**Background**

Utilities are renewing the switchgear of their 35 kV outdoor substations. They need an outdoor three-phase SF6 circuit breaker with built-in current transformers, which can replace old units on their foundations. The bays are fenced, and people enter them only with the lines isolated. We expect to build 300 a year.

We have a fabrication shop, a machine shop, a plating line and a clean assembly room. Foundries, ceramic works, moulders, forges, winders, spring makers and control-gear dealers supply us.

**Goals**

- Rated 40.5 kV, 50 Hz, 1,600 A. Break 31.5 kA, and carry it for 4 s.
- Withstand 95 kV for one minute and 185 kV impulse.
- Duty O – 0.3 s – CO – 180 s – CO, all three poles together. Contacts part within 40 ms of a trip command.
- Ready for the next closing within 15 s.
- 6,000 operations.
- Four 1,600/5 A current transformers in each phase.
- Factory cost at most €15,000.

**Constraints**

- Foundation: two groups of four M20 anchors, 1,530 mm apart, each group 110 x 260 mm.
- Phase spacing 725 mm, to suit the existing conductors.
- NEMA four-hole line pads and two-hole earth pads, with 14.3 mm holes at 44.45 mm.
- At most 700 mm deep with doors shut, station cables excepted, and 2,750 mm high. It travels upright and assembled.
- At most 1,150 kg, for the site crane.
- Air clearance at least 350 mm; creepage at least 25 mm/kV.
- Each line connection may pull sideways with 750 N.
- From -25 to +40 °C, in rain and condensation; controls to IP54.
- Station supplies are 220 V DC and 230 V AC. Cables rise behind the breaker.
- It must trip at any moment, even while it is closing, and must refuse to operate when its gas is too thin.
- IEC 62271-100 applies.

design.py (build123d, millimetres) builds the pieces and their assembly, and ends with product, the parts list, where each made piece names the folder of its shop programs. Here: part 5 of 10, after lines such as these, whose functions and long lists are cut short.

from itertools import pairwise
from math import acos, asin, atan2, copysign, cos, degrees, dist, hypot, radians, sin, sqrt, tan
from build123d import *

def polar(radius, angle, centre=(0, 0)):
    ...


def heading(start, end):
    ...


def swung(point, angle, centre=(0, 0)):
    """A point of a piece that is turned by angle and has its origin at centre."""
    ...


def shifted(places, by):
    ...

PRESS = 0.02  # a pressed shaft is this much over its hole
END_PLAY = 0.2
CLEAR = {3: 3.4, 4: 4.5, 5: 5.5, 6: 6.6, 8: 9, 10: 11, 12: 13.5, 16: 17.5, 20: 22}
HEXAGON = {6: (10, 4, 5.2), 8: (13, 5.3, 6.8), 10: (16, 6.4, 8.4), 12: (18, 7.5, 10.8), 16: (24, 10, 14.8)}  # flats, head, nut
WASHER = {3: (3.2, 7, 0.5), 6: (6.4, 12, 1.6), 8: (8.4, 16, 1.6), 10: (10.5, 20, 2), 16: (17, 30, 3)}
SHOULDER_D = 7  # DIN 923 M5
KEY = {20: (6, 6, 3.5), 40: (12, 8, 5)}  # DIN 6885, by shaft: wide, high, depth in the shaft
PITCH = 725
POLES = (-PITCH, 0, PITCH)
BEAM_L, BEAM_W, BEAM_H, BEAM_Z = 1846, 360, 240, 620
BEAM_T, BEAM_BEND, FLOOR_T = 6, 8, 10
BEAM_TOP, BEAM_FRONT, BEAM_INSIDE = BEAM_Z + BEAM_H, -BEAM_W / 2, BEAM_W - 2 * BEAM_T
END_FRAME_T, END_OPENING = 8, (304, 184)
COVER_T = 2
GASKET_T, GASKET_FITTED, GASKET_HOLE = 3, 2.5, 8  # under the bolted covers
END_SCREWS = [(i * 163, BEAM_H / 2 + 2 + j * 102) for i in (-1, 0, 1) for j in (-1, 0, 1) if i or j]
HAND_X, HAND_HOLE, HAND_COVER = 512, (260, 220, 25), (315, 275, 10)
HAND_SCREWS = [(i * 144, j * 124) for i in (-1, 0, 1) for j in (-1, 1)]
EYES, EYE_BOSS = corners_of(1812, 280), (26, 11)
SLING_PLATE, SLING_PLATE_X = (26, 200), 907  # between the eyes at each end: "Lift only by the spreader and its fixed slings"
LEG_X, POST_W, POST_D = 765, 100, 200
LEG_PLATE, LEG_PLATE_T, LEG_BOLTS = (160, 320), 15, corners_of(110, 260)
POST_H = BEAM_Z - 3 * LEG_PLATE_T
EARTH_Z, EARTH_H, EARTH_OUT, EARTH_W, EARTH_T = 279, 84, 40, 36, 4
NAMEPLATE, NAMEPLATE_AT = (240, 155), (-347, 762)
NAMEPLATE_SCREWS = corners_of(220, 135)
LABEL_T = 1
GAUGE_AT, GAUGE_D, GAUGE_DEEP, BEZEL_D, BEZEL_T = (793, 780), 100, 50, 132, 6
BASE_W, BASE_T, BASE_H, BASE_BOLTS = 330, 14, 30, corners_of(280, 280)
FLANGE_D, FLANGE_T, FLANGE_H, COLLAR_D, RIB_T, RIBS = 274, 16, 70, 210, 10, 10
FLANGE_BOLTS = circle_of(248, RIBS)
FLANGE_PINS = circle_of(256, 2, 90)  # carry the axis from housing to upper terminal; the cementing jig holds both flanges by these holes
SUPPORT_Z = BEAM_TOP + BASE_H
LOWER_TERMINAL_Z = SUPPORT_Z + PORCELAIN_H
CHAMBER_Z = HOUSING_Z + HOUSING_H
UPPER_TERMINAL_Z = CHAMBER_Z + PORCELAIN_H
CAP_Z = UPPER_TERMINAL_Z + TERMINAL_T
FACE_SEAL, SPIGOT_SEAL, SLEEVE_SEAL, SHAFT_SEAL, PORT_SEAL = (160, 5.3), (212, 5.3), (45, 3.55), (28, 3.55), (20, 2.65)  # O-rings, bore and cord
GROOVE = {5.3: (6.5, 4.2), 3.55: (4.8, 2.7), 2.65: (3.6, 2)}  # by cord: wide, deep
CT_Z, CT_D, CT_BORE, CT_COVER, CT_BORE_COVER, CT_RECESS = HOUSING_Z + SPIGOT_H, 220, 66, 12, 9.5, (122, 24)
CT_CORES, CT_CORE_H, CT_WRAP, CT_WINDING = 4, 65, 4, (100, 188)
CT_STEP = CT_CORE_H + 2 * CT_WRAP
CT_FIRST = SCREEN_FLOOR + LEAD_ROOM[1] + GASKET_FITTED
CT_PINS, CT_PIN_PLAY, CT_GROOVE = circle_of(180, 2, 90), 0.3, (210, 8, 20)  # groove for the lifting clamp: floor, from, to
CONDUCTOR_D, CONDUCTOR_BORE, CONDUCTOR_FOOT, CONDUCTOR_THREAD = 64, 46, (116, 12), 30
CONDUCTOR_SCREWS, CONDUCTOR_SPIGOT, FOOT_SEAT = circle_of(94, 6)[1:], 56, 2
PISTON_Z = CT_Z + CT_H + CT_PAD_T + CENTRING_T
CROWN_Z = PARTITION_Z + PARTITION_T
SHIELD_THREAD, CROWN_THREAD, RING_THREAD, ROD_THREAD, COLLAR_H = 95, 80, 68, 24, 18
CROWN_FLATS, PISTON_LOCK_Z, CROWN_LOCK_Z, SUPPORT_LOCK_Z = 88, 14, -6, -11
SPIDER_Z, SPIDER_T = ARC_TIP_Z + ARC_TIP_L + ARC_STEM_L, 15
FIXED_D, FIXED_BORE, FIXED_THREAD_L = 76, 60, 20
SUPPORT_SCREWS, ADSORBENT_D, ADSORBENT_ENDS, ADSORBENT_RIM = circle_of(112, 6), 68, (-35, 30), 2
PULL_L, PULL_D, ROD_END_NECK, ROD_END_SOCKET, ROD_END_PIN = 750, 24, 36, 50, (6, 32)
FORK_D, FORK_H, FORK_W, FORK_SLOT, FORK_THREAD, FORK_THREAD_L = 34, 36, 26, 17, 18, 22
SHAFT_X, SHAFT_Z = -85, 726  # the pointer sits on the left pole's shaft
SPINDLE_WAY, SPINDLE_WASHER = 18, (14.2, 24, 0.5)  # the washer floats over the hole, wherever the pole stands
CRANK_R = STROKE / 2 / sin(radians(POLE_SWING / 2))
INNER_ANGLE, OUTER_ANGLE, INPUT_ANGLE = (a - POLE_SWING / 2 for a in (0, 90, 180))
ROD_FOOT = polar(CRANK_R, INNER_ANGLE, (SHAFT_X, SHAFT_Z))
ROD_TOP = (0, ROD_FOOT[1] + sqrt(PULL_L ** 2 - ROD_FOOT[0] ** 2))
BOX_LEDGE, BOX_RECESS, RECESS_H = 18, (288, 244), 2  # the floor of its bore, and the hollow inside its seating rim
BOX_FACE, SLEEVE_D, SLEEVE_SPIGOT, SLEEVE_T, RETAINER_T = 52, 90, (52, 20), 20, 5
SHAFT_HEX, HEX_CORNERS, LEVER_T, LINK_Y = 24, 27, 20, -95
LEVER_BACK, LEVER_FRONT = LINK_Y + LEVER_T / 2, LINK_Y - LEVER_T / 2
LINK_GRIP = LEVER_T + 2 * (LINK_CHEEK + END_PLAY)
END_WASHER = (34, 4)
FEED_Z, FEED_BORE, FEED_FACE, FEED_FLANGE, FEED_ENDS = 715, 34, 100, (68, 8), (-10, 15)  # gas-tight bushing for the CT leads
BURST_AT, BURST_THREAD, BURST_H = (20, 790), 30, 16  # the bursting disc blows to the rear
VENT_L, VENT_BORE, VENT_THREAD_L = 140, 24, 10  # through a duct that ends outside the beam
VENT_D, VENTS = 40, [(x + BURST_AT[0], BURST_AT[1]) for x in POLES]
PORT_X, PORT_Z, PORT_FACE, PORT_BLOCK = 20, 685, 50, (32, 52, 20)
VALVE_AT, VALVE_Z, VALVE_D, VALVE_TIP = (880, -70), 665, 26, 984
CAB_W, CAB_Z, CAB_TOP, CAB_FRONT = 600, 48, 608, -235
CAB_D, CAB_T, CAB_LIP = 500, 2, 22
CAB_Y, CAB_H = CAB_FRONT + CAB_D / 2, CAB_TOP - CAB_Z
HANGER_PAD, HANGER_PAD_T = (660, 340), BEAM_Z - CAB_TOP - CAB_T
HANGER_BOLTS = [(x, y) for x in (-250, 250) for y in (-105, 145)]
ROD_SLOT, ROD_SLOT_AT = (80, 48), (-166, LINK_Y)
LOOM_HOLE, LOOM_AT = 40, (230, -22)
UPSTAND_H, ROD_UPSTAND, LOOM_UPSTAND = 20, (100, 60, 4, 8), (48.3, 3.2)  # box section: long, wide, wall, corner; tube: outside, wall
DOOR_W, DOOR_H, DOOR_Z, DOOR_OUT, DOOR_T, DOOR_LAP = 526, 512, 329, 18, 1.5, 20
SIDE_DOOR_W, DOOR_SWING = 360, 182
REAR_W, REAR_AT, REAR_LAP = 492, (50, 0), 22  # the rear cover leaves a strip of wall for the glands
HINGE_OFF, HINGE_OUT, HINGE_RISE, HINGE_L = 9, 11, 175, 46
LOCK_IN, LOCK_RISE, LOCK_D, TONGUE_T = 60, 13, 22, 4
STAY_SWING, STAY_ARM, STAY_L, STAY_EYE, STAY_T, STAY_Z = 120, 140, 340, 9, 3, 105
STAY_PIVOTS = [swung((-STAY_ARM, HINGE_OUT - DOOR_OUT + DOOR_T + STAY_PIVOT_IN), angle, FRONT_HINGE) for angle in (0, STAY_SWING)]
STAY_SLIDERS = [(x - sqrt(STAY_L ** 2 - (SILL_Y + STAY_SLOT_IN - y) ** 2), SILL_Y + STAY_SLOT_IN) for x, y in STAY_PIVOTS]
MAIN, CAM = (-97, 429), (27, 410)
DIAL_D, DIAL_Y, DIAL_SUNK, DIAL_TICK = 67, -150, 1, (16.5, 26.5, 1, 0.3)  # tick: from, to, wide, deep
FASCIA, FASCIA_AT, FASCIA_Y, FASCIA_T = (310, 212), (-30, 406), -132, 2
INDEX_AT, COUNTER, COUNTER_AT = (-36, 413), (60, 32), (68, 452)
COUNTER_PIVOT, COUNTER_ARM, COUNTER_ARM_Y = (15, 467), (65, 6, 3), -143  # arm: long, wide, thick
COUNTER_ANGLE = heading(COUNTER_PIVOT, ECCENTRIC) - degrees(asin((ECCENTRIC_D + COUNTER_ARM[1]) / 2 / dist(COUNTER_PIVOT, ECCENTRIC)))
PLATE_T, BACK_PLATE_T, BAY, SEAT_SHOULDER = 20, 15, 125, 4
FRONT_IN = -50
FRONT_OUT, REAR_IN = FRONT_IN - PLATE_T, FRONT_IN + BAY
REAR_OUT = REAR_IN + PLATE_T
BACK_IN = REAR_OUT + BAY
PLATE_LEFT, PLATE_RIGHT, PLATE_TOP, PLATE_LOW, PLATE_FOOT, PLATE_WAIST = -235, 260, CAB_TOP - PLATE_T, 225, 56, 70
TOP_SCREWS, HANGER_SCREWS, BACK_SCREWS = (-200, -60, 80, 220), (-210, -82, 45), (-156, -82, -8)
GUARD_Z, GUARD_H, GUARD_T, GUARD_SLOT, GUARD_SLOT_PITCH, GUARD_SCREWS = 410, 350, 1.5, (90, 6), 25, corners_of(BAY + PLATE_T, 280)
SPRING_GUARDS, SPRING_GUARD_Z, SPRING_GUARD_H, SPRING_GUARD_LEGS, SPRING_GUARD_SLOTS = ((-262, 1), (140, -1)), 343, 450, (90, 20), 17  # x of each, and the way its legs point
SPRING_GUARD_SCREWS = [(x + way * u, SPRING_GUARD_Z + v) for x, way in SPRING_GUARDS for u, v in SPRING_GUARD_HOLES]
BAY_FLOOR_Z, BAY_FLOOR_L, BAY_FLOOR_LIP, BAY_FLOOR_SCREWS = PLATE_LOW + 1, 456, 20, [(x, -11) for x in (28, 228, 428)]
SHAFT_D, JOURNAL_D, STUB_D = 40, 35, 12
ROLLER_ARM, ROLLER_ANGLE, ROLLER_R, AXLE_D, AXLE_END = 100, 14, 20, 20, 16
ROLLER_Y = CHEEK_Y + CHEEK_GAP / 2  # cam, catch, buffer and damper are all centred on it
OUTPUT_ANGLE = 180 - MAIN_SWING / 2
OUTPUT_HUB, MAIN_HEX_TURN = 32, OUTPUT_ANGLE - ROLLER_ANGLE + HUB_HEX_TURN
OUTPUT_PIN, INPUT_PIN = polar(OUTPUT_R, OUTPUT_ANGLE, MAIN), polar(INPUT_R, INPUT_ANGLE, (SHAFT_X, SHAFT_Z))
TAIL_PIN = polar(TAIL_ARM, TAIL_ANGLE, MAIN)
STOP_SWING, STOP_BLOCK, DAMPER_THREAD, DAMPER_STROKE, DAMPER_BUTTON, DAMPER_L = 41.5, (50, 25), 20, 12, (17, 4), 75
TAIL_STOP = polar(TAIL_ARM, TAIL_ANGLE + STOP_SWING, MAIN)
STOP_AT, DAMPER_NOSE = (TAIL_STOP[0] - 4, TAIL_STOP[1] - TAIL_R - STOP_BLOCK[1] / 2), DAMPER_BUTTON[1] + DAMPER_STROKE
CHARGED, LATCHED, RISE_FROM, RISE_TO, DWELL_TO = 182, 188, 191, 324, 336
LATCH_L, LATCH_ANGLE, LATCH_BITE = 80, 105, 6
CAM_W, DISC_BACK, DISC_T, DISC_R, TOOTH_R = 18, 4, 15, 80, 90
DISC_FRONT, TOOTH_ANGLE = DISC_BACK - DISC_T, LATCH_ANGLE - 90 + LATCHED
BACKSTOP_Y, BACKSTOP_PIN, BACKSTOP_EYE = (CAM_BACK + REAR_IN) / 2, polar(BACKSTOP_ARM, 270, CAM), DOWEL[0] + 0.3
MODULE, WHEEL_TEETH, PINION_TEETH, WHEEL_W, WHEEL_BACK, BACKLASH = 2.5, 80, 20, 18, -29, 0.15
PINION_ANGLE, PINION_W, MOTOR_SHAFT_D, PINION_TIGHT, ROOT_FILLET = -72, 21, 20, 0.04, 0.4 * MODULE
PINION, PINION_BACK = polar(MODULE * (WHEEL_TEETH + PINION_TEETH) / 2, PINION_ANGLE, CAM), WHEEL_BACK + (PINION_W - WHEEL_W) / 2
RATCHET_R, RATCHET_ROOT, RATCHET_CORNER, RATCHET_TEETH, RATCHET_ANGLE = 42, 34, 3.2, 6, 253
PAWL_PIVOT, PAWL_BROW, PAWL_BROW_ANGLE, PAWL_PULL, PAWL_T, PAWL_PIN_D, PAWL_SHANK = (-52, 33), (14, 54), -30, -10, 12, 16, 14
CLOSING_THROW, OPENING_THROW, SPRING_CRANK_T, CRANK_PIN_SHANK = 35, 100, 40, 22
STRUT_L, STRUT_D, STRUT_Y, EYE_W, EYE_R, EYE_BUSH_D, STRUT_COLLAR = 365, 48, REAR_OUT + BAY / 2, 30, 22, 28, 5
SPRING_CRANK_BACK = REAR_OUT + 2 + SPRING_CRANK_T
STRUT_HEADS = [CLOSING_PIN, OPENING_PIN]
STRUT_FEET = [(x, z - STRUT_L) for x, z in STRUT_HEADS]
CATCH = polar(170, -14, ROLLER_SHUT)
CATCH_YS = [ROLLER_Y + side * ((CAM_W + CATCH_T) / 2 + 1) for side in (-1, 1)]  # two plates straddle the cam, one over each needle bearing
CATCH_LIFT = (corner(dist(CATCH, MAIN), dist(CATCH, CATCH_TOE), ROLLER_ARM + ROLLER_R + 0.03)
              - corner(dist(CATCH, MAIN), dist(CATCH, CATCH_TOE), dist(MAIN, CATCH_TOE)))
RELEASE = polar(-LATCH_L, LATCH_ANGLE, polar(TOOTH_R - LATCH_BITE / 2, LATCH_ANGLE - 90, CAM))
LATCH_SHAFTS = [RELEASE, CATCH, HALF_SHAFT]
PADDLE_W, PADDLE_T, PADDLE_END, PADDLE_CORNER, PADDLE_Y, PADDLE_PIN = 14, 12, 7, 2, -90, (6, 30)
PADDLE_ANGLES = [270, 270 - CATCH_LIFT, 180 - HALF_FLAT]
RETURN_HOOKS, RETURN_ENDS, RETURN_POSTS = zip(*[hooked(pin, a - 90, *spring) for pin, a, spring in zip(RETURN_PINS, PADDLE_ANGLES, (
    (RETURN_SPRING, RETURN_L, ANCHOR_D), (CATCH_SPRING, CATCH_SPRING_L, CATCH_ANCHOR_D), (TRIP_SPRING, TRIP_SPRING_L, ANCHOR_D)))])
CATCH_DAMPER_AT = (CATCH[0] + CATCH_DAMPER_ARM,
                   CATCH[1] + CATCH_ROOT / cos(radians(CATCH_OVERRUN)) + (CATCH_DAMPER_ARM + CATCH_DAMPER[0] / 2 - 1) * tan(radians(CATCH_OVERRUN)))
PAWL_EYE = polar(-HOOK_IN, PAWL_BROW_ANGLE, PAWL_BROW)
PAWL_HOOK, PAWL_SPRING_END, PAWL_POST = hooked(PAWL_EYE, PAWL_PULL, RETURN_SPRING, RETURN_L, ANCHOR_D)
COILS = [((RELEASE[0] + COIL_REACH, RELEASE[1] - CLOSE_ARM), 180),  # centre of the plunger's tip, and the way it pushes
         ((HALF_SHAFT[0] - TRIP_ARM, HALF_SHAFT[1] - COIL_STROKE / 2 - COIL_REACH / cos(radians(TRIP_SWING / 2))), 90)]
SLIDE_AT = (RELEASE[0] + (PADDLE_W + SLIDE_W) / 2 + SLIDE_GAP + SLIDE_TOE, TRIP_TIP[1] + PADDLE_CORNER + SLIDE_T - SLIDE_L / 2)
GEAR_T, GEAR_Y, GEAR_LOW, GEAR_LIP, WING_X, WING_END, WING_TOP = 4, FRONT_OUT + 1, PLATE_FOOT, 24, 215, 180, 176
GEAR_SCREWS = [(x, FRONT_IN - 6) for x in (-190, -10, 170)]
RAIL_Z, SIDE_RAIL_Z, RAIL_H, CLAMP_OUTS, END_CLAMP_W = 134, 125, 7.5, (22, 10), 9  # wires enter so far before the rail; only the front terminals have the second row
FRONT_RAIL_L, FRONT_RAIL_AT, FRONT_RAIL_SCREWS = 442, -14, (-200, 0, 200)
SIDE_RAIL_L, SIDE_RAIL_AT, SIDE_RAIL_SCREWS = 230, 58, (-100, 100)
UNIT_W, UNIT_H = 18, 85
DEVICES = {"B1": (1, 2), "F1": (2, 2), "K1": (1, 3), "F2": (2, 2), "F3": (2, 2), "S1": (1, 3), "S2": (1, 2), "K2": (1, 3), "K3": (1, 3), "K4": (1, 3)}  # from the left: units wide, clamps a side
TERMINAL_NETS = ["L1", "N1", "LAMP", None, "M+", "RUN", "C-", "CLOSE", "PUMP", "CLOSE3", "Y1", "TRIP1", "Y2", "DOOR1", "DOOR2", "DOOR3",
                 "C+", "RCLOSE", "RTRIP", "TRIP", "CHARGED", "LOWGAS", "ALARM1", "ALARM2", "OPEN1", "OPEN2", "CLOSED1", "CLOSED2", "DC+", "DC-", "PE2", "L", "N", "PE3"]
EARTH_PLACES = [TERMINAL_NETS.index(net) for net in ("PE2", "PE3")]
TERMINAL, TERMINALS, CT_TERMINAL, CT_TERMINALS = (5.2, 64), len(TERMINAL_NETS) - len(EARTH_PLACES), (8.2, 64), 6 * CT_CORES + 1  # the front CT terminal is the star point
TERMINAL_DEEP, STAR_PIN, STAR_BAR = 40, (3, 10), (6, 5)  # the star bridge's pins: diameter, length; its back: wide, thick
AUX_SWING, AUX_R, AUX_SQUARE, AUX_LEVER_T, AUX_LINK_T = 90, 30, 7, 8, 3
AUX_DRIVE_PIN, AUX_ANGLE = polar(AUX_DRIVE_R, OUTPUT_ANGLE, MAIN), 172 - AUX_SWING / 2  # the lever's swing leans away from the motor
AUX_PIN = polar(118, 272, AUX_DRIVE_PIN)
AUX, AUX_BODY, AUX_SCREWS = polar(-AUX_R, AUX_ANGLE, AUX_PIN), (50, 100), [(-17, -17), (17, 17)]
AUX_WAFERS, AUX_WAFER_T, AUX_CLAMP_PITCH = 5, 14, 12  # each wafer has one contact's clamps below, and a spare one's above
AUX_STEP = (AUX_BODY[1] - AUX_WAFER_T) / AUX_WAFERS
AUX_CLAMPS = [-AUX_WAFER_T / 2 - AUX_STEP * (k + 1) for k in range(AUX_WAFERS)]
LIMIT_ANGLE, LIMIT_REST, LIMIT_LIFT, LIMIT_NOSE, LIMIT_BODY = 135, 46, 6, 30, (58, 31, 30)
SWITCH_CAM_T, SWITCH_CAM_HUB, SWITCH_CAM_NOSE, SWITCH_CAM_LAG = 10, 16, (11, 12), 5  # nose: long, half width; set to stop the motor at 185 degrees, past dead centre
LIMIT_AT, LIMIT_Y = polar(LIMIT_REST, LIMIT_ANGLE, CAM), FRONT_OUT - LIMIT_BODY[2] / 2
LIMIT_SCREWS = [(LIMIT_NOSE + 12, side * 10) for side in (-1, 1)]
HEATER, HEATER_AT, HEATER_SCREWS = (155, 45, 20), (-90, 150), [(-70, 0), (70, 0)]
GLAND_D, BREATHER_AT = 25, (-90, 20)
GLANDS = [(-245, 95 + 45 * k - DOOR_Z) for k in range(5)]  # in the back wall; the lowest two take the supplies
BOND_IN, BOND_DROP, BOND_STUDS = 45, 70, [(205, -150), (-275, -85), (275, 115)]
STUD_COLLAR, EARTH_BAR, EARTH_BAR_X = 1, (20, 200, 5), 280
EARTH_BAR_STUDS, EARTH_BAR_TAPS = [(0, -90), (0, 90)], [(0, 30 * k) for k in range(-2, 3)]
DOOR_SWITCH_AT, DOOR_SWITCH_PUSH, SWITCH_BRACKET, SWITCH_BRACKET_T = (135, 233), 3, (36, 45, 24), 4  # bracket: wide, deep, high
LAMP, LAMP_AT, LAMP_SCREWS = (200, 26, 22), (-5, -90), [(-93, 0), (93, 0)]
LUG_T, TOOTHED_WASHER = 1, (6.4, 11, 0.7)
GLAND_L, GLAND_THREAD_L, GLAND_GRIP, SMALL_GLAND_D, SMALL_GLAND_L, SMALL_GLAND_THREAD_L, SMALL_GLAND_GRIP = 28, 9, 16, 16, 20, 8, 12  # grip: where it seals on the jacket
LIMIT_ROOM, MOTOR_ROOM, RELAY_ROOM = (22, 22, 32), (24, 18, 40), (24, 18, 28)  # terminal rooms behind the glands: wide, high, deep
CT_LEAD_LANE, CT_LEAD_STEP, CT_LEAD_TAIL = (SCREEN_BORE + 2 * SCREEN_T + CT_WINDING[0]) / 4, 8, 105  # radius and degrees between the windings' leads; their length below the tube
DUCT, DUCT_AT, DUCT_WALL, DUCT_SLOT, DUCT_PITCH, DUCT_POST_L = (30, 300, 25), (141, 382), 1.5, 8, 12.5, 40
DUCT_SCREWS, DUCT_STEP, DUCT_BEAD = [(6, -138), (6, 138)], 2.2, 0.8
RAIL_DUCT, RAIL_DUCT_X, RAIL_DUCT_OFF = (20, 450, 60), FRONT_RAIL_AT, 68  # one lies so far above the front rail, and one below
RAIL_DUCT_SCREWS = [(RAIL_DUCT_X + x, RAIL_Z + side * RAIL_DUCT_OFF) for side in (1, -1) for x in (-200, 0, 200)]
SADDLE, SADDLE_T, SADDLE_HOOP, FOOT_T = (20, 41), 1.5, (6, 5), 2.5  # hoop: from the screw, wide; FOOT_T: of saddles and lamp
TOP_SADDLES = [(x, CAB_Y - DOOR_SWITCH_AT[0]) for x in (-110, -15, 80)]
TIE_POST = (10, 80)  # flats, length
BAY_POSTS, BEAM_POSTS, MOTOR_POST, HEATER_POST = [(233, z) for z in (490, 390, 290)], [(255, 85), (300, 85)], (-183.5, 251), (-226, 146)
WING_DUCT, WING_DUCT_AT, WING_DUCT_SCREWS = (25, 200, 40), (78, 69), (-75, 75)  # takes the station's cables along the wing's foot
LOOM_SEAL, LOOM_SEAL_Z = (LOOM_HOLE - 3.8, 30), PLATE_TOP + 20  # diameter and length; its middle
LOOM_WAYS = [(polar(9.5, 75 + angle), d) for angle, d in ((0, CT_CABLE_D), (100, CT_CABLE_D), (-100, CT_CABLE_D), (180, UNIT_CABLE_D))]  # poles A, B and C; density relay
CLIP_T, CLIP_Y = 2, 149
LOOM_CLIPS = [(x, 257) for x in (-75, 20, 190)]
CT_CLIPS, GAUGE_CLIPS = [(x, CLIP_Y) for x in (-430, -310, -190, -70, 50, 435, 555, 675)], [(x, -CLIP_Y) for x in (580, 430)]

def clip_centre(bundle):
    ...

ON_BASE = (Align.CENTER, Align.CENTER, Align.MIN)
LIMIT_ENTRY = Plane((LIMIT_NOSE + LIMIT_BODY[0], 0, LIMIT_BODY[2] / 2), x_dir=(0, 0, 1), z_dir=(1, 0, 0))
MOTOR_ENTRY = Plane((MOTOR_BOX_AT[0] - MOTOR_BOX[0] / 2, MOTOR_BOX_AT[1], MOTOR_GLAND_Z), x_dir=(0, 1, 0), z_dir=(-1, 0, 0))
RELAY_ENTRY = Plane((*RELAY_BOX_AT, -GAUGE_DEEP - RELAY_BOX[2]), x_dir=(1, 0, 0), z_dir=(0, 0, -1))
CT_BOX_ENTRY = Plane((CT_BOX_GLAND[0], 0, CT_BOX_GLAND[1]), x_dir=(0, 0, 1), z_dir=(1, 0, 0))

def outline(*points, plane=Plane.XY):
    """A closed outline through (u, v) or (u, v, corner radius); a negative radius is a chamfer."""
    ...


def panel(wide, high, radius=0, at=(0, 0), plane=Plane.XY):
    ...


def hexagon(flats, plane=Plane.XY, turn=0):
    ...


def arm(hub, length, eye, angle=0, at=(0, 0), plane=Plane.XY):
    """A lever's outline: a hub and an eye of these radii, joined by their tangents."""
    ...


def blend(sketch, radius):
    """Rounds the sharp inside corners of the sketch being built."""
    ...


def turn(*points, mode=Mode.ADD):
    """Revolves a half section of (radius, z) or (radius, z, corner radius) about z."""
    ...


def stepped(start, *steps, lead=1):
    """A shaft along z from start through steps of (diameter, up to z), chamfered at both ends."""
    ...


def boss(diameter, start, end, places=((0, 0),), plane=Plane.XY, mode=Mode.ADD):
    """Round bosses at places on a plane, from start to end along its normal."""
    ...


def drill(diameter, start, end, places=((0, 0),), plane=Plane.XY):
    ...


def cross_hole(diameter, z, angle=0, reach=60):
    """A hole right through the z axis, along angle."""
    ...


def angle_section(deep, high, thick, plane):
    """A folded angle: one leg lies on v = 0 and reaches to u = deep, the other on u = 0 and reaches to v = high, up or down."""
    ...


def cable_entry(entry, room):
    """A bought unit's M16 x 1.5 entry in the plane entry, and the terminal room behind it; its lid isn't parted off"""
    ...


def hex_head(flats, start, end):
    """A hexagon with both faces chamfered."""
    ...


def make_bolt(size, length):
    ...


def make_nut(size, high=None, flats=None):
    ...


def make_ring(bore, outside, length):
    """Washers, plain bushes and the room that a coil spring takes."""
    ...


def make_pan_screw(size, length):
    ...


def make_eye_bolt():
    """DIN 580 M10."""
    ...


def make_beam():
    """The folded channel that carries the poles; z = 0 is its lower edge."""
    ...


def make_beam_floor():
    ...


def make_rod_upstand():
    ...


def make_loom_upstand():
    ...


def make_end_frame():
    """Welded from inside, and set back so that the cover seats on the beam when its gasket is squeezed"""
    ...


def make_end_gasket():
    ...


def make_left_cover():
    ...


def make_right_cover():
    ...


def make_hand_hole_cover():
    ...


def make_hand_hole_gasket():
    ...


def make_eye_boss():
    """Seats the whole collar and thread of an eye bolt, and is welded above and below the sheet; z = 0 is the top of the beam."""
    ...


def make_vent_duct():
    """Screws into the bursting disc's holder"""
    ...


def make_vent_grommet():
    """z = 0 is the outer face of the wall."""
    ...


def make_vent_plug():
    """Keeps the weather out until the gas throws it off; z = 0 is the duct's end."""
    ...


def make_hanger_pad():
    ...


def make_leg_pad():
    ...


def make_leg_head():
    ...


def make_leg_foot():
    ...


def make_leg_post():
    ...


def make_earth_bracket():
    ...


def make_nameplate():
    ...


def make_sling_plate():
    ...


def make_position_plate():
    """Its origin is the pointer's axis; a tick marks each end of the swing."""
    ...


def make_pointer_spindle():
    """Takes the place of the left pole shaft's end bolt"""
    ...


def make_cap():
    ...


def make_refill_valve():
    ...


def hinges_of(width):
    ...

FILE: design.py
def lock_spindle():
    boss(12, -CAB_T, DOOR_OUT + 4.1)
    boss(16, -CAB_T, -0.1)
    extrude(panel(8, 8, plane=Plane.XY.offset(-CAB_T)), END_PLAY - TONGUE_T)
    drill(5, -CAB_T - TONGUE_T, 8)


def make_door_handle():
    neck = DOOR_OUT + 4.1
    with BuildPart() as handle:
        extrude(arm(11, 82, 6, 270, plane=Plane.XY.offset(neck + 14)), 10)
        fillet(handle.edges().filter_by(Plane.XY), 3.5)
        turn((0, neck), (12, neck), (9, neck + 8), (9, neck + 18), (0, neck + 18))
        lock_spindle()
    return handle.part


def make_lock_insert():
    with BuildPart() as insert:
        lock_spindle()
        boss(18, DOOR_OUT + 4.1, DOOR_OUT + 6.5)
        extrude(panel(2.5, 12, plane=Plane.XY.offset(DOOR_OUT + 4.5)), 2, mode=Mode.SUBTRACT)
    return insert.part


def make_lock_tongue():
    with BuildPart() as tongue:
        extrude(arm(10, 43, 9, 180), TONGUE_T)
        extrude(panel(8.1, 8.1), TONGUE_T, mode=Mode.SUBTRACT)
    return tongue.part


# ======== Control gear
# What clips on a rail has x along the rail, y up, and z = 0 on the front of the rail's lips.
def make_gear_plate():
    """Hangs by its top lip under the front plate; one wing faces the front door, the other the right one."""
    t, back, inner = GEAR_T, GEAR_Y + GEAR_T, WING_X - GEAR_T
    with BuildPart() as plate:
        extrude(outline((PLATE_LEFT, GEAR_Y), (WING_X, GEAR_Y, 2 * t), (WING_X, WING_END), (inner, WING_END), (inner, back, t), (PLATE_LEFT, back),
                        plane=Plane.XY.offset(GEAR_LOW)), WING_TOP - GEAR_LOW)
        extrude(outline((GEAR_Y, WING_TOP), (back, WING_TOP), (back, PLATE_LOW - t, t), (GEAR_Y + GEAR_LIP, PLATE_LOW - t), (GEAR_Y + GEAR_LIP, PLATE_LOW),
                        (GEAR_Y, PLATE_LOW, 2 * t), plane=Plane.YZ.offset(PLATE_LEFT)), WING_X - 4 * t - PLATE_LEFT)
        drill(CLEAR[5], PLATE_LOW - t, PLATE_LOW, GEAR_SCREWS)
        drill(4, -back, -GEAR_Y, [(FRONT_RAIL_AT + x, RAIL_Z) for x in FRONT_RAIL_SCREWS] + RAIL_DUCT_SCREWS, Plane.XZ)
        drill(4, inner, WING_X, [(SIDE_RAIL_AT + y, SIDE_RAIL_Z) for y in SIDE_RAIL_SCREWS] + shifted([(y, 0) for y in WING_DUCT_SCREWS], WING_DUCT_AT), Plane.YZ)
    return plate.part


def make_rail(length):
    """Top hat rail IEC 60715 TH 35 x 7.5."""
    half = [(13.5, -RAIL_H), (13.5, -1), (17.5, -1), (17.5, 0), (12.5, 0), (12.5, 1 - RAIL_H)]
    with BuildPart() as rail:
        extrude(outline(*half, *[(-y, z) for y, z in reversed(half)], plane=Plane.YZ), length / 2, both=True)
        with BuildSketch():
            with GridLocations(25, 0, (length - 25) // 50 * 2 + 1, 1):
                SlotOverall(15, 5.3)
        extrude(amount=-RAIL_H, mode=Mode.SUBTRACT)
    return rail.part


def rail_case(wide, half, clamps, rows=1):
    """A case of this half side view on a DIN foot, with rows of wire entries and screws above and below at each of clamps."""
    foot = [(17.65, 0), (17.65, -1.2), (15.5, -1.2), (15.5, -5), (half[0][0], -5)]
    side, (end, shoulder) = foot + half, half[0]
    extrude(outline(*side, *[(-y, z) for y, z in reversed(side)], plane=Plane.YZ), wide / 2, both=True)
    for way in (-1, 1) if clamps else ():
        drill(4, way * end, way * (end - 3), [(x, out) for x in clamps for out in CLAMP_OUTS[:rows]], Plane.XZ)
        drill(4, shoulder - 3, shoulder + 30, [(x, way * (end - 9 * (row + 1))) for x in clamps for row in range(rows)])


def clamp_row(units, count):
    return [units * UNIT_W * ((k + 0.5) / count - 0.5) for k in range(count)]


def make_module(units, clamps, handle):
    """Modular device to DIN 43880."""
    with BuildPart() as device:
        rail_case(units * UNIT_W, [(UNIT_H / 2, 44), (22.5, 44), (22.5, 64)], clamp_row(units, clamps))
        if handle == "toggle":
            extrude(outline((-4, 64), (6, 64), (12, 73, 1), (7, 76, 1), plane=Plane.YZ), units * UNIT_W / 2 - 3, both=True)
        elif handle == "knob":
            boss(14, 64, 72)
        else:
            extrude(panel(8, 5, plane=Plane.XY.offset(64)), -1, mode=Mode.SUBTRACT)
    return device.part


def make_terminal(wide, high, rows):
    with BuildPart() as terminal:
        rail_case(wide, [(high / 2, TERMINAL_DEEP - 8), (high / 2 - 5, TERMINAL_DEEP)], [0], rows)
        drill(STAR_PIN[0], TERMINAL_DEEP - STAR_PIN[1] - 1, TERMINAL_DEEP)  # takes a plug-in bridge
    return terminal.part


def make_star_bridge():
    """Insulated plug-in bridge with a pin in every second terminal."""
    with BuildPart() as bridge:
        extrude(panel(CT_TERMINALS * CT_TERMINAL[0], STAR_BAR[0], 1), STAR_BAR[1])
        boss(STAR_PIN[0] + PRESS, -STAR_PIN[1], 0, [((k - CT_TERMINALS // 2) * CT_TERMINAL[0], 0) for k in range(0, CT_TERMINALS, 2)])
    return bridge.part


def make_end_clamp():
    with BuildPart() as clamp:
        rail_case(END_CLAMP_W, [(22, 20), (12, 28)], [])
    return clamp.part


def make_aux_switch():
    """Rotary switch of five wafers; z = 0 lies on the back of the front plate."""
    wide, long = AUX_BODY
    with BuildPart() as switch:
        extrude(panel(wide - 6, wide - 6, 4), -long)
        for k in range(AUX_WAFERS + 1):
            extrude(panel(wide, wide, 6, plane=Plane.XY.offset(-k * AUX_STEP)), -AUX_WAFER_T)
        for way in (-1, 1):
            drill(4, way * wide / 2, way * (wide / 2 - 3), [(side * AUX_CLAMP_PITCH / 2, z) for z in AUX_CLAMPS for side in (-1, 1)], Plane.XZ)
        drill(10.1, -30, 0)
        drill(5, -14, 0, AUX_SCREWS)
    return switch.part


def make_aux_spindle():
    end = FRONT_IN - LEVER_FRONT
    with BuildPart() as spindle:
        boss(10, -30, end - AUX_LEVER_T)
        extrude(panel(AUX_SQUARE - 0.1, AUX_SQUARE - 0.1), end - END_PLAY)
        drill(4, end - 12, end)
    return spindle.part


def make_aux_lever():
    with BuildPart() as lever:
        extrude(arm(11, AUX_R, 7), AUX_LEVER_T)
        extrude(panel(AUX_SQUARE, AUX_SQUARE), AUX_LEVER_T, mode=Mode.SUBTRACT)
        drill(5, 0, AUX_LEVER_T, [(AUX_R, 0)])
    return lever.part


def make_aux_link():
    length = dist(AUX_PIN, AUX_DRIVE_PIN)
    with BuildPart() as link:
        extrude(arm(8, length, 8), AUX_LINK_T)
        drill(SHOULDER_D + 0.2, 0, AUX_LINK_T, [(0, 0), (length, 0)])
    return link.part


def make_switch_cam():
    """Its nose presses the limit switch while the closing spring is charged."""
    tip, (long, half) = LIMIT_REST + LIMIT_LIFT, SWITCH_CAM_NOSE
    with BuildPart() as cam:
        with BuildSketch() as sketch:
            add(outline((0, -half), (tip - long, -half, 4), (tip, 0, 2), (tip - long, half, 4), (0, half)))
            Circle(SWITCH_CAM_HUB)
            blend(sketch, 8)
        extrude(amount=SWITCH_CAM_T)
        drill(STUB_D, 0, SWITCH_CAM_T)
        drill(5, 0, SWITCH_CAM_HUB + 1, [(0, SWITCH_CAM_T / 2)], Plane.XZ)
    return cam.part


def make_limit_switch():
    """EN 50047 case; the plunger is pushed in along +x from the origin, and z = 0 lies on the front plate."""
    long, wide, high = LIMIT_BODY
    with BuildPart() as switch:
        extrude(panel(long, wide, 2, (LIMIT_NOSE + long / 2, 0)), high)
        boss(18, 18, LIMIT_NOSE, [(0, high / 2)], Plane.YZ)
        drill(10.1, 18, 38, [(0, high / 2)], Plane.YZ)
        drill(CLEAR[4], 0, high, LIMIT_SCREWS)
        cable_entry(LIMIT_ENTRY, LIMIT_ROOM)
    return switch.part


def make_limit_plunger():
    with BuildPart() as plunger:
        boss(12, -2, 2, [(6, 0)])
        boss(10, 5, 32, plane=Plane.YZ)
    return plunger.part


def make_switch_bracket():
    """Welded above a door's opening; x runs in from the wall, and the door switch hangs under z = 0."""
    (wide, deep, high), t = SWITCH_BRACKET, SWITCH_BRACKET_T
    with BuildPart() as bracket:
        extrude(angle_section(deep, high, t, Plane.XZ), wide / 2, both=True)
        fillet(bracket.edges().filter_by(Axis.Z).group_by(Axis.X)[-1], 4)
        drill(4, 0, t, shifted(LIMIT_SCREWS, (DOOR_T - DOOR_OUT - DOOR_SWITCH_PUSH - CAB_T, 0)))
    return bracket.part


def make_lamp():
    long, wide, high = LAMP
    with BuildPart() as lamp:
        extrude(panel(long, wide, 4), FOOT_T)
        extrude(outline((-wide / 2, 0), (wide / 2, 0), (wide / 2, high, 11), (-wide / 2, high, 11), plane=Plane.YZ), long / 2 - 15, both=True)
        drill(CLEAR[4], 0, FOOT_T, LAMP_SCREWS)
    return lamp.part


def make_earth_bar():
    """Takes the rail's earth, the star point of the current transformers, and the screens of the station's cables."""
    wide, long, thick = EARTH_BAR
    with BuildPart() as bar:
        extrude(panel(wide, long), thick)
        drill(CLEAR[6], 0, thick, EARTH_BAR_STUDS)
        drill(6, 0, thick, EARTH_BAR_TAPS)
    return bar.part


def duct_profile(long, *half):
    extrude(outline(*half, *[(-x, z) for x, z in reversed(half)], plane=Plane.XZ), long / 2, both=True)


def make_duct(size, screws, screw_d):
    """Slotted wiring duct along y; its walls step in to a bead that holds the cover."""
    (wide, long, high), t = size, DUCT_WALL
    side, neck, top = wide / 2, wide / 2 - DUCT_STEP, high - t
    bead = neck + DUCT_BEAD
    with BuildPart() as duct:
        duct_profile(long, (side, 0), (side, top - 7), (neck, top - 5), (neck, top - 2.5), (bead, top - 2.5), (bead, top - 1), (neck, top),
                     (neck - t, top), (neck - t, top - 5.5), (side - t, top - 7.5), (side - t, t))
        with Locations((0, 0, 6)), GridLocations(0, DUCT_PITCH, 1, round(long / DUCT_PITCH) - 1):
            Box(wide, DUCT_SLOT, high, align=ON_BASE, mode=Mode.SUBTRACT)
        drill(CLEAR[screw_d], 0, t, screws)
    return duct.part


def make_duct_cover(size):
    wide, long, high = size
    side, neck, top = wide / 2, wide / 2 - DUCT_STEP, high - DUCT_WALL
    bead = neck + DUCT_BEAD
    with BuildPart() as cover:
        duct_profile(long, (side, high), (side, top - 5), (bead, top - 5), (neck, top - 4), (neck, top - 2.5), (bead, top - 2.5), (bead, top))
    return cover.part


def make_saddle():
    """The cables run along x; they are pressed in through the slit, and tied to its sides."""
    (wide, high), t = SADDLE, SADDLE_T
    half = [(wide / 2, 0), (wide / 2, high, 4), (0.5, high), (0.5, high - t), (wide / 2 - t, high - t, 4 - t), (wide / 2 - t, FOOT_T)]
    with BuildPart() as saddle:
        extrude(panel(2 * SADDLE_HOOP[0], wide), FOOT_T)
        extrude(outline(*half, *[(-y, *rest) for y, *rest in reversed(half)], plane=Plane.YZ.offset(SADDLE_HOOP[0])), SADDLE_HOOP[1])
        drill(CLEAR[4], 0, FOOT_T)
    return saddle.part


def make_loom_seal():
    """Grips the four cables in the bush, and keeps the beam's damp air out of the cabinet; slit to each hole"""
    d, long = LOOM_SEAL
    with BuildPart() as seal:
        boss(d, -long / 2, long / 2)
        for at, cable in LOOM_WAYS:
            drill(cable, -long / 2, long / 2, [at])
    return seal.part


def make_tie_post():
    """Hexagon spacer M6 that cables are tied to."""
    with BuildPart() as post:
        hex_head(TIE_POST[0], 0, TIE_POST[1])
        boss(6, -9, 0)
    return post.part


def make_heater():
    long, wide, high = HEATER
    with BuildPart() as heater:
        extrude(panel(long, wide, 3), 3)
        extrude(panel(long - 30, wide), high / 2)
        with GridLocations(10, 0, 13, 1):
            Box(3, wide, high, align=ON_BASE)
        drill(CLEAR[5], 0, 3, HEATER_SCREWS)
    return heater.part


def make_cable_clip(bundle):
    """P-clip round a cable that runs along y; its screw hole is the origin."""
    x, z = clip_centre(bundle)
    with BuildPart() as clip:
        extrude(panel(x + 7, 13, at=((x - 7) / 2, 0)), CLIP_T)
        boss(bundle + 2, -6.5, 6.5, [(x, z)], Plane.XZ)
        drill(bundle, -6.5, 6.5, [(x, z)], Plane.XZ)
        drill(CLEAR[6], 0, CLIP_T)
    return clip.part


def make_loom_bush():
    length = BEAM_Z + FLOOR_T + UPSTAND_H - PLATE_TOP
    with BuildPart() as bush:
        turn((LOOM_HOLE / 2 - 2, -3, 2), (LOOM_HOLE / 2 + 3, -3), (LOOM_HOLE / 2 + 3, 0), (LOOM_HOLE / 2 + 0.04, 0), (LOOM_HOLE / 2 + 0.04, length), (LOOM_HOLE / 2 - 2, length, 1.5))
    return bush.part


def make_gland(cable=0):
    """M25 x 1.5, closed on a cable, or shut by its blanking plug until the station's cables are laid."""
    with BuildPart() as gland:
        hex_head(30, 9, 24)
        extrude(hexagon(30), 5)
        stepped(-GLAND_THREAD_L, (GLAND_D, GLAND_L))
        drill(16, GLAND_L - 3, GLAND_L)
        if cable:
            drill(cable, -GLAND_THREAD_L, GLAND_L)
    return gland.part


def make_small_gland(cable):
    """M16 x 1.5, closed on a cable."""
    with BuildPart() as gland:
        hex_head(19, 7, SMALL_GLAND_L - 3)
        extrude(hexagon(19), 4)
        stepped(-SMALL_GLAND_THREAD_L, (SMALL_GLAND_D, SMALL_GLAND_L))
        drill(cable, -SMALL_GLAND_THREAD_L, SMALL_GLAND_L)
    return gland.part


def make_breather():
    """Lets the heater's air in and the condensate out."""
    with BuildPart() as breather:
        hex_head(30, 0, 12)
        stepped(-9, (GLAND_D, 1))
        drill(14, -9, 9)
        cross_hole(4, 6, 90)
    return breather.part


# ======== Places
FLIP, HALF_TURN = Rot(180, 0, 0), Rot(0, 0, 180)


def up(z):
    return Pos(0, 0, z)


def facing(at, y, angle=0):
    """A piece at (x, z) and y, with its z toward the front."""
    return Pos(at[0], y, at[1]) * Rot(90, 0, 0) * Rot(0, 0, angle)


def along(start, end, y):
    """A piece at start, with its z toward end."""
    return Pos(start[0], y, start[1]) * Rot(0, 90 - heading(start, end), 0)


def spots(base, places, then=Location()):
    return [base * Pos(u, v) * then for u, v in places]


def poles(*places):
    return [Pos(x, 0, 0) * place for x in POLES for place in places]


def both_ends(*places):
    return [side * place for side in (HALF_TURN, Location()) for place in places]


def across(place, length):
    """A cross pin through a hub, along the hub's y."""
    return place * Rot(90, 0, 0) * up(-length / 2)


def in_a_row(rail, *widths):
    """Places side by side, about the middle of a rail."""
    return [rail * Pos(sum(widths[:k]) + (wide - sum(widths)) / 2, 0) for k, wide in enumerate(widths)]


def copies(piece, places, lift=0):
    return [place * up(lift) * piece for place in places]


if __name__ == "__main__":
    beam_end, beam_face = Pos(BEAM_L / 2, 0, BEAM_Z) * Plane.YZ.location, facing((0, 0), BEAM_FRONT)
    hand_cover, leg = Pos(HAND_X, 0, BEAM_Z - GASKET_FITTED) * FLIP, Pos(LEG_X, 0, 0)
    leg_bolts = both_ends(*spots(leg * up(BEAM_Z - 2 * LEG_PLATE_T), LEG_BOLTS, FLIP))
    base_bolts = poles(*spots(up(BEAM_TOP + BASE_T), BASE_BOLTS))
    hanger_bolts = spots(up(PLATE_TOP), HANGER_BOLTS, FLIP)
    gauge, valve_block = facing(GAUGE_AT, BEAM_FRONT - GASKET_FITTED), Pos(*VALVE_AT, BEAM_Z + FLOOR_T)
    port = facing((PORT_X, PORT_Z), PORT_FACE) * FLIP

    flanges = [up(SUPPORT_Z), up(LOWER_TERMINAL_Z) * FLIP, up(CHAMBER_Z), up(UPPER_TERMINAL_Z) * FLIP]
    bolt_circles = [spots(flange * up(FLANGE_T), FLANGE_BOLTS) for flange in flanges]
    face_seals = poles(*[face * up(-GROOVE[FACE_SEAL[1]][1] / 2) for face in (*flanges, up(CAP_Z))])
    shaft = (SHAFT_X, SHAFT_Z)
    sleeve, pull_rod = facing(shaft, -BOX_FACE), along(ROD_FOOT, ROD_TOP, 0)
    rod_pins = poles(facing(ROD_FOOT, -FORK_W / 2), facing(ROD_TOP, -FORK_W / 2))
    rod_ends, earth_bridge = poles(pull_rod, pull_rod * up(PULL_L) * FLIP), up(BEAM_TOP + BOX_LEDGE)
    conductor_screws, support_screws = poles(*spots(up(CT_Z + CONDUCTOR_FOOT[1]), CONDUCTOR_SCREWS)), poles(*spots(up(CAP_Z + ADSORBENT_RIM), SUPPORT_SCREWS))
    outer_cranks, shaft_ends = poles(facing(shaft, LEVER_BACK, INNER_ANGLE)), poles(facing(shaft, LEVER_FRONT))
    bar_pins = [polar(CRANK_R, OUTER_ANGLE, (x + SHAFT_X, SHAFT_Z)) for x in POLES]

    link_pins = [facing(at, LINK_Y - LINK_GRIP / 2) for at in (*bar_pins, INPUT_PIN, OUTPUT_PIN)]
    rod_ways, bar_ways = [(OUTPUT_PIN, INPUT_PIN), (INPUT_PIN, OUTPUT_PIN)], [(at, bar_pins[1]) for at in bar_pins[::2]]
    yoke_ends = [along(middle, at, LINK_Y) for at, middle in bar_ways]
    cap, ring_valve = make_cap(), make_refill_valve()
    locating_pins = poles(*spots(up(CT_Z), CT_PINS), *spots(up(CHAMBER_Z), FLANGE_PINS), *spots(up(UPPER_TERMINAL_Z), FLANGE_PINS))
    lock_screws = poles(*[Pos(-size / 2, 0, z) * Rot(0, -90, 0) for size, z in (
        (CONDUCTOR_D, PISTON_Z + PISTON_LOCK_Z), (CROWN_THREAD, CROWN_Z + CROWN_LOCK_Z), (FIXED_D, SPIDER_Z + SUPPORT_LOCK_Z))])
    feed_through, bursting_disc = Pos(FEED_FACE, 0, FEED_Z) * Plane.YZ.location, facing(BURST_AT, PORT_FACE) * FLIP

    front_face, rear_face, back_face = (facing((0, 0), y) for y in (FRONT_OUT, REAR_OUT, BACK_IN + BACK_PLATE_T))
    top_rows = [(FRONT_IN, TOP_SCREWS), (REAR_OUT, TOP_SCREWS), (BACK_IN, HANGER_SCREWS)]
    guards = [Pos(x, FRONT_IN + BAY / 2, GUARD_Z) * side * Plane.YZ.location for x, side in ((PLATE_LEFT, HALF_TURN), (PLATE_RIGHT, Location()))]
    bay_floor = Pos(PLATE_LEFT, REAR_IN, BAY_FLOOR_Z)
    guard_screws = [spot for guard in guards for spot in spots(guard, GUARD_SCREWS)] + spots(bay_floor * Plane.XZ.location, BAY_FLOOR_SCREWS)
    spring_guards = [Plane((x, BACK_IN + BACK_PLATE_T + GUARD_T, SPRING_GUARD_Z), x_dir=(0, -1, 0), z_dir=(way, 0, 0)).location for x, way in SPRING_GUARDS]
    guard_screws += spots(back_face, SPRING_GUARD_SCREWS, FLIP)
    main_bearings, cam_bearing, backstop = [facing(MAIN, FRONT_IN), facing(MAIN, REAR_IN) * FLIP], facing(CAM, REAR_IN) * FLIP, facing(CAM, BACKSTOP_Y, 270)
    buffer, damper = Pos(TAIL_PIN[0], ROLLER_Y, TAIL_PIN[1] + AXLE_D / 2), Pos(STOP_AT[0], ROLLER_Y, TAIL_STOP[1] - AXLE_D / 2 + DAMPER_STROKE - 1) * FLIP
    in_seat = Pos(SHAFT_D / 2 - KEY[SHAFT_D][2], 0)
    closing_crank, opening_crank = facing(CAM, SPRING_CRANK_BACK, 90), facing(MAIN, SPRING_CRANK_BACK, OUTPUT_ANGLE)
    output_lever, motor = facing(MAIN, LEVER_BACK, OUTPUT_ANGLE), facing(PINION, FRONT_OUT)
    pinned_hubs = [closing_crank * up(SPRING_CRANK_T / 2), opening_crank * up(SPRING_CRANK_T / 2), output_lever * up(LEVER_T - OUTPUT_HUB / 2)]
    pinion_angle = PINION_ANGLE + 180 + 180 / PINION_TEETH
    pinion = facing(PINION, PINION_BACK, pinion_angle)
    pawl_pivot, pawl_eye, pawl_hook, pawl_spring_end, pawl_post = (swung(at, RATCHET_ANGLE, CAM) for at in (PAWL_PIVOT, PAWL_EYE, PAWL_HOOK, PAWL_SPRING_END, PAWL_POST))
    pawl_y = DISC_FRONT - PAWL_T / 2
    guides = [along(foot, head, STRUT_Y) for foot, head in zip(STRUT_FEET, STRUT_HEADS)]
    plungers = [along(head, foot, STRUT_Y) for foot, head in zip(STRUT_FEET, STRUT_HEADS)]
    crank_pin_ends = [facing(at, STRUT_Y + EYE_W / 2 + END_PLAY) * FLIP for at in STRUT_HEADS]
    latch, catches = facing(RELEASE, DISC_BACK, LATCH_ANGLE), [facing(CATCH, y, -CATCH_LIFT) for y in CATCH_YS]
    catch_damper = Pos(CATCH_DAMPER_AT[0], CATCH_YS[1], CATCH_DAMPER_AT[1])
    latch_shafts = [facing(at, 0, angle) for at, angle in zip(LATCH_SHAFTS, PADDLE_ANGLES)]
    paddles, latch_springs = [hub * up(-PADDLE_Y - PADDLE_T / 2) for hub in latch_shafts], [along(a, b, PADDLE_Y) for a, b in zip(RETURN_HOOKS, RETURN_POSTS)]
    coils, fascia = [facing(at, FRONT_OUT, way) for at, way in COILS], facing((0, 0), FASCIA_Y)
    dials, index = [facing(MAIN, DIAL_Y, heading(MAIN, INDEX_AT)), facing(CAM, DIAL_Y)], facing(INDEX_AT, FASCIA_Y - FASCIA_T)
    counter_arm, interlock = facing(COUNTER_PIVOT, COUNTER_ARM_Y, COUNTER_ANGLE), facing(SLIDE_AT, FRONT_OUT)

    wall_turns = [Rot(0, 0, angle) for angle in (0, -90, 90, 180)]
    walls = [Pos(0, CAB_Y, DOOR_Z) * side * facing((0, 0), -out / 2) for side, out in zip(wall_turns, (CAB_D, CAB_W, CAB_W, CAB_D))]
    doors, rear_cover = list(zip(walls, (DOOR_W, SIDE_DOOR_W, SIDE_DOOR_W))), walls[3] * Pos(*REAR_AT, GASKET_FITTED)
    hinges = [spot for wall, width in doors for spot in spots(wall * up(HINGE_OUT), hinges_of(width))]
    locks = [wall * Pos(LOCK_IN - width / 2, LOCK_RISE) for wall, width in doors]
    stay, stay_pivot = Pos(*STAY_SLIDERS[0], STAY_Z) * Rot(0, 0, heading(STAY_SLIDERS[0], STAY_PIVOTS[0])), Pos(*STAY_PIVOTS[0], STAY_Z - END_PLAY / 2)
    glands, breathers = spots(walls[3], GLANDS, FLIP), [Pos(*BREATHER_AT, CAB_Z), *both_ends(hand_cover * up(COVER_T) * FLIP)]
    bond_studs = [wall * Pos(width / 2 - BOND_IN, -BOND_DROP, DOOR_OUT - DOOR_T) for wall, width in doors]
    bond_studs += [Pos(*at, CAB_Z + CAB_T) * side * FLIP for at, side in zip(BOND_STUDS, wall_turns)]
    earth_bar, bar_studs = Pos(EARTH_BAR_X, 0, CAB_Z + CAB_T + STUD_COLLAR + HEXAGON[6][2]), spots(Pos(EARTH_BAR_X, 0, CAB_Z + CAB_T), EARTH_BAR_STUDS, FLIP)
    bar_ends, bar_taps = (spots(earth_bar * up(EARTH_BAR[2]), holes) for holes in (EARTH_BAR_STUDS, EARTH_BAR_TAPS))
    lugs = [stud * FLIP * up(STUD_COLLAR) for stud in bond_studs] + bar_taps[:2]  # the faces under the ring terminals
    under_nuts, under_bolts = [lug * up(LUG_T) for lug in lugs[:-2]] + bar_ends, [lug * up(LUG_T) for lug in lugs[-2:]] + bar_taps[2:]
    switch_spots = [wall * Pos(side * DOOR_SWITCH_AT[0], DOOR_SWITCH_AT[1]) for wall, side in zip(walls, (1, 1, -1))]
    switch_brackets = [spot * Plane((0, 0, -CAB_T), x_dir=(0, 0, -1), z_dir=(0, 1, 0)).location for spot in switch_spots]
    door_plungers = [bracket * Pos(DOOR_T - DOOR_OUT - CAB_T, 0) * FLIP for bracket in switch_brackets]
    door_switches = [plunger * Pos(-DOOR_SWITCH_PUSH, 0) for plunger in door_plungers]

    front_rail, side_rail = facing((FRONT_RAIL_AT, RAIL_Z), GEAR_Y - RAIL_H), Pos(WING_X + RAIL_H, SIDE_RAIL_AT, SIDE_RAIL_Z) * Plane.YZ.location
    front_row = in_a_row(front_rail, END_CLAMP_W, TERMINAL[0], *[units * UNIT_W for units, _ in DEVICES.values()], *len(TERMINAL_NETS) * [TERMINAL[0]], END_CLAMP_W)
    side_row = in_a_row(side_rail, END_CLAMP_W, *CT_TERMINALS * [CT_TERMINAL[0]], END_CLAMP_W)
    devices, terminal_row, ct_terminals = dict(zip(DEVICES, front_row[2:])), front_row[-1 - len(TERMINAL_NETS):-1], side_row[1:-1]
    terminals, earth_terminals = [place for k, place in enumerate(terminal_row) if k not in EARTH_PLACES], [front_row[1], *[terminal_row[k] for k in EARTH_PLACES]]
    aux_switch, limit_switch, heater = facing(AUX, FRONT_IN), facing(LIMIT_AT, FRONT_OUT, LIMIT_ANGLE), facing(HEATER_AT, REAR_IN)
    switch_cam = facing(CAM, LIMIT_Y, LIMIT_ANGLE + LATCHED + SWITCH_CAM_LAG)
    beam_clips = [Pos(x, y, BEAM_Z + FLOOR_T) * Rot(0, 0, 90 * y / CLIP_Y) for x, y in CT_CLIPS + GAUGE_CLIPS]
    loom_clips = [facing(at, FRONT_IN, -90) * FLIP for at in LOOM_CLIPS]
    tie_posts = [*spots(facing((0, 0), FRONT_IN), BAY_POSTS, FLIP), facing(MOTOR_POST, FRONT_OUT), facing(HEATER_POST, REAR_IN), *spots(up(BEAM_Z + FLOOR_T), BEAM_POSTS)]
    switch_glands, unit_glands = [switch * LIMIT_ENTRY.location for switch in (limit_switch, *door_switches)], [motor * MOTOR_ENTRY.location, gauge * RELAY_ENTRY.location]
    ct_glands = poles(feed_through * CT_BOX_ENTRY.location)
    winding_places = [up(CT_Z + CT_FIRST + k * CT_STEP) * Rot(0, 0, CT_LEAD_STEP * (k + 0.25 - CT_CORES / 2)) for k in range(CT_CORES)]
    rail_ducts = [facing((RAIL_DUCT_X, RAIL_Z + side * RAIL_DUCT_OFF), GEAR_Y, 90) for side in (1, -1)]
    wing_duct, wing_duct_screws = Pos(WING_X, *WING_DUCT_AT) * Plane.YZ.location * Rot(0, 0, 90), [(0, y) for y in WING_DUCT_SCREWS]
    duct, lamp = facing(DUCT_AT, FRONT_OUT - DUCT_POST_L), Pos(*LAMP_AT, PLATE_TOP) * FLIP
    saddles = spots(up(PLATE_TOP), TOP_SADDLES, FLIP)

    assembly = Compound(children=[
        up(BEAM_Z) * make_beam(),  # Beam-1
        up(BEAM_Z) * make_beam_floor(),  # Beam floor-1
        Pos(*ROD_SLOT_AT, BEAM_Z + FLOOR_T) * make_rod_upstand(),  # Rod upstand-1
        Pos(*LOOM_AT, BEAM_Z + FLOOR_T) * make_loom_upstand(),  # Loom upstand-1
        *copies(make_end_frame(), both_ends(beam_end), -END_FRAME_T - GASKET_FITTED),  # End frame
        *copies(make_end_gasket(), both_ends(beam_end), -GASKET_FITTED),  # End gasket
        HALF_TURN * beam_end * make_left_cover(),  # Left cover-1
        beam_end * make_right_cover(),  # Right cover-1
        *copies(make_hand_hole_gasket(), both_ends(hand_cover), -GASKET_FITTED),  # Hand hole gasket
        *copies(make_hand_hole_cover(), both_ends(hand_cover)),  # Hand hole cover
        *copies(make_bolt(6, 12), both_ends(*spots(beam_end, END_SCREWS)) + both_ends(*spots(hand_cover, HAND_SCREWS)), COVER_T),  # Cover bolt
        *copies(make_vent_duct(), poles(bursting_disc), BURST_H - VENT_THREAD_L),  # Vent duct
        *copies(make_vent_grommet(), spots(facing((0, 0), BEAM_W / 2), VENTS, FLIP)),  # Vent grommet
        *copies(make_vent_plug(), poles(bursting_disc), BURST_H - VENT_THREAD_L + VENT_L),  # Vent plug
        up(BEAM_Z - HANGER_PAD_T) * make_hanger_pad(),  # Hanger pad-1
        *copies(make_leg_pad(), both_ends(leg), BEAM_Z - LEG_PLATE_T),  # Leg pad
        *copies(make_nut(16, 13), poles(*spots(up(BEAM_TOP - BEAM_T), BASE_BOLTS, FLIP)) + spots(up(BEAM_Z + FLOOR_T), HANGER_BOLTS)),  # Weld nut
        *copies(make_eye_boss(), spots(up(BEAM_TOP), EYES)),  # Eye boss
        *copies(make_eye_bolt(), spots(up(BEAM_TOP + EYE_BOSS[1]), EYES)),  # Eye bolt
        *copies(make_sling_plate(), both_ends(Pos(SLING_PLATE_X, 0, BEAM_TOP))),  # Sling plate
        *copies(make_leg_foot(), both_ends(leg)),  # Leg foot
        *copies(make_leg_post(), both_ends(leg), LEG_PLATE_T),  # Leg post
        *copies(make_leg_head(), both_ends(leg), LEG_PLATE_T + POST_H),  # Leg head
        *copies(make_earth_bracket(), both_ends(Pos(LEG_X + POST_W / 2 + EARTH_OUT, 0, EARTH_Z) * Plane.YZ.location)),  # Earth bracket
        *copies(make_ring(*WASHER[16]), base_bolts + leg_bolts + hanger_bolts),  # Washer M16
        *copies(make_bolt(16, 40), base_bolts + leg_bolts, WASHER[16][2]),  # Frame bolt
        facing(NAMEPLATE_AT, BEAM_FRONT) * make_nameplate(),  # Nameplate-1
        *copies(make_pan_screw(4, 8), spots(beam_face, shifted(NAMEPLATE_SCREWS, NAMEPLATE_AT)), LABEL_T),  # Nameplate screw
        facing((SHAFT_X - PITCH, SHAFT_Z), BEAM_FRONT) * make_position_plate(),  # Position plate-1
        shaft_ends[0] * up(END_WASHER[1]) * make_pointer_spindle(),  # Pointer spindle-1
        facing((SHAFT_X - PITCH, SHAFT_Z), BEAM_FRONT) * make_ring(*SPINDLE_WASHER),  # Spindle washer-1
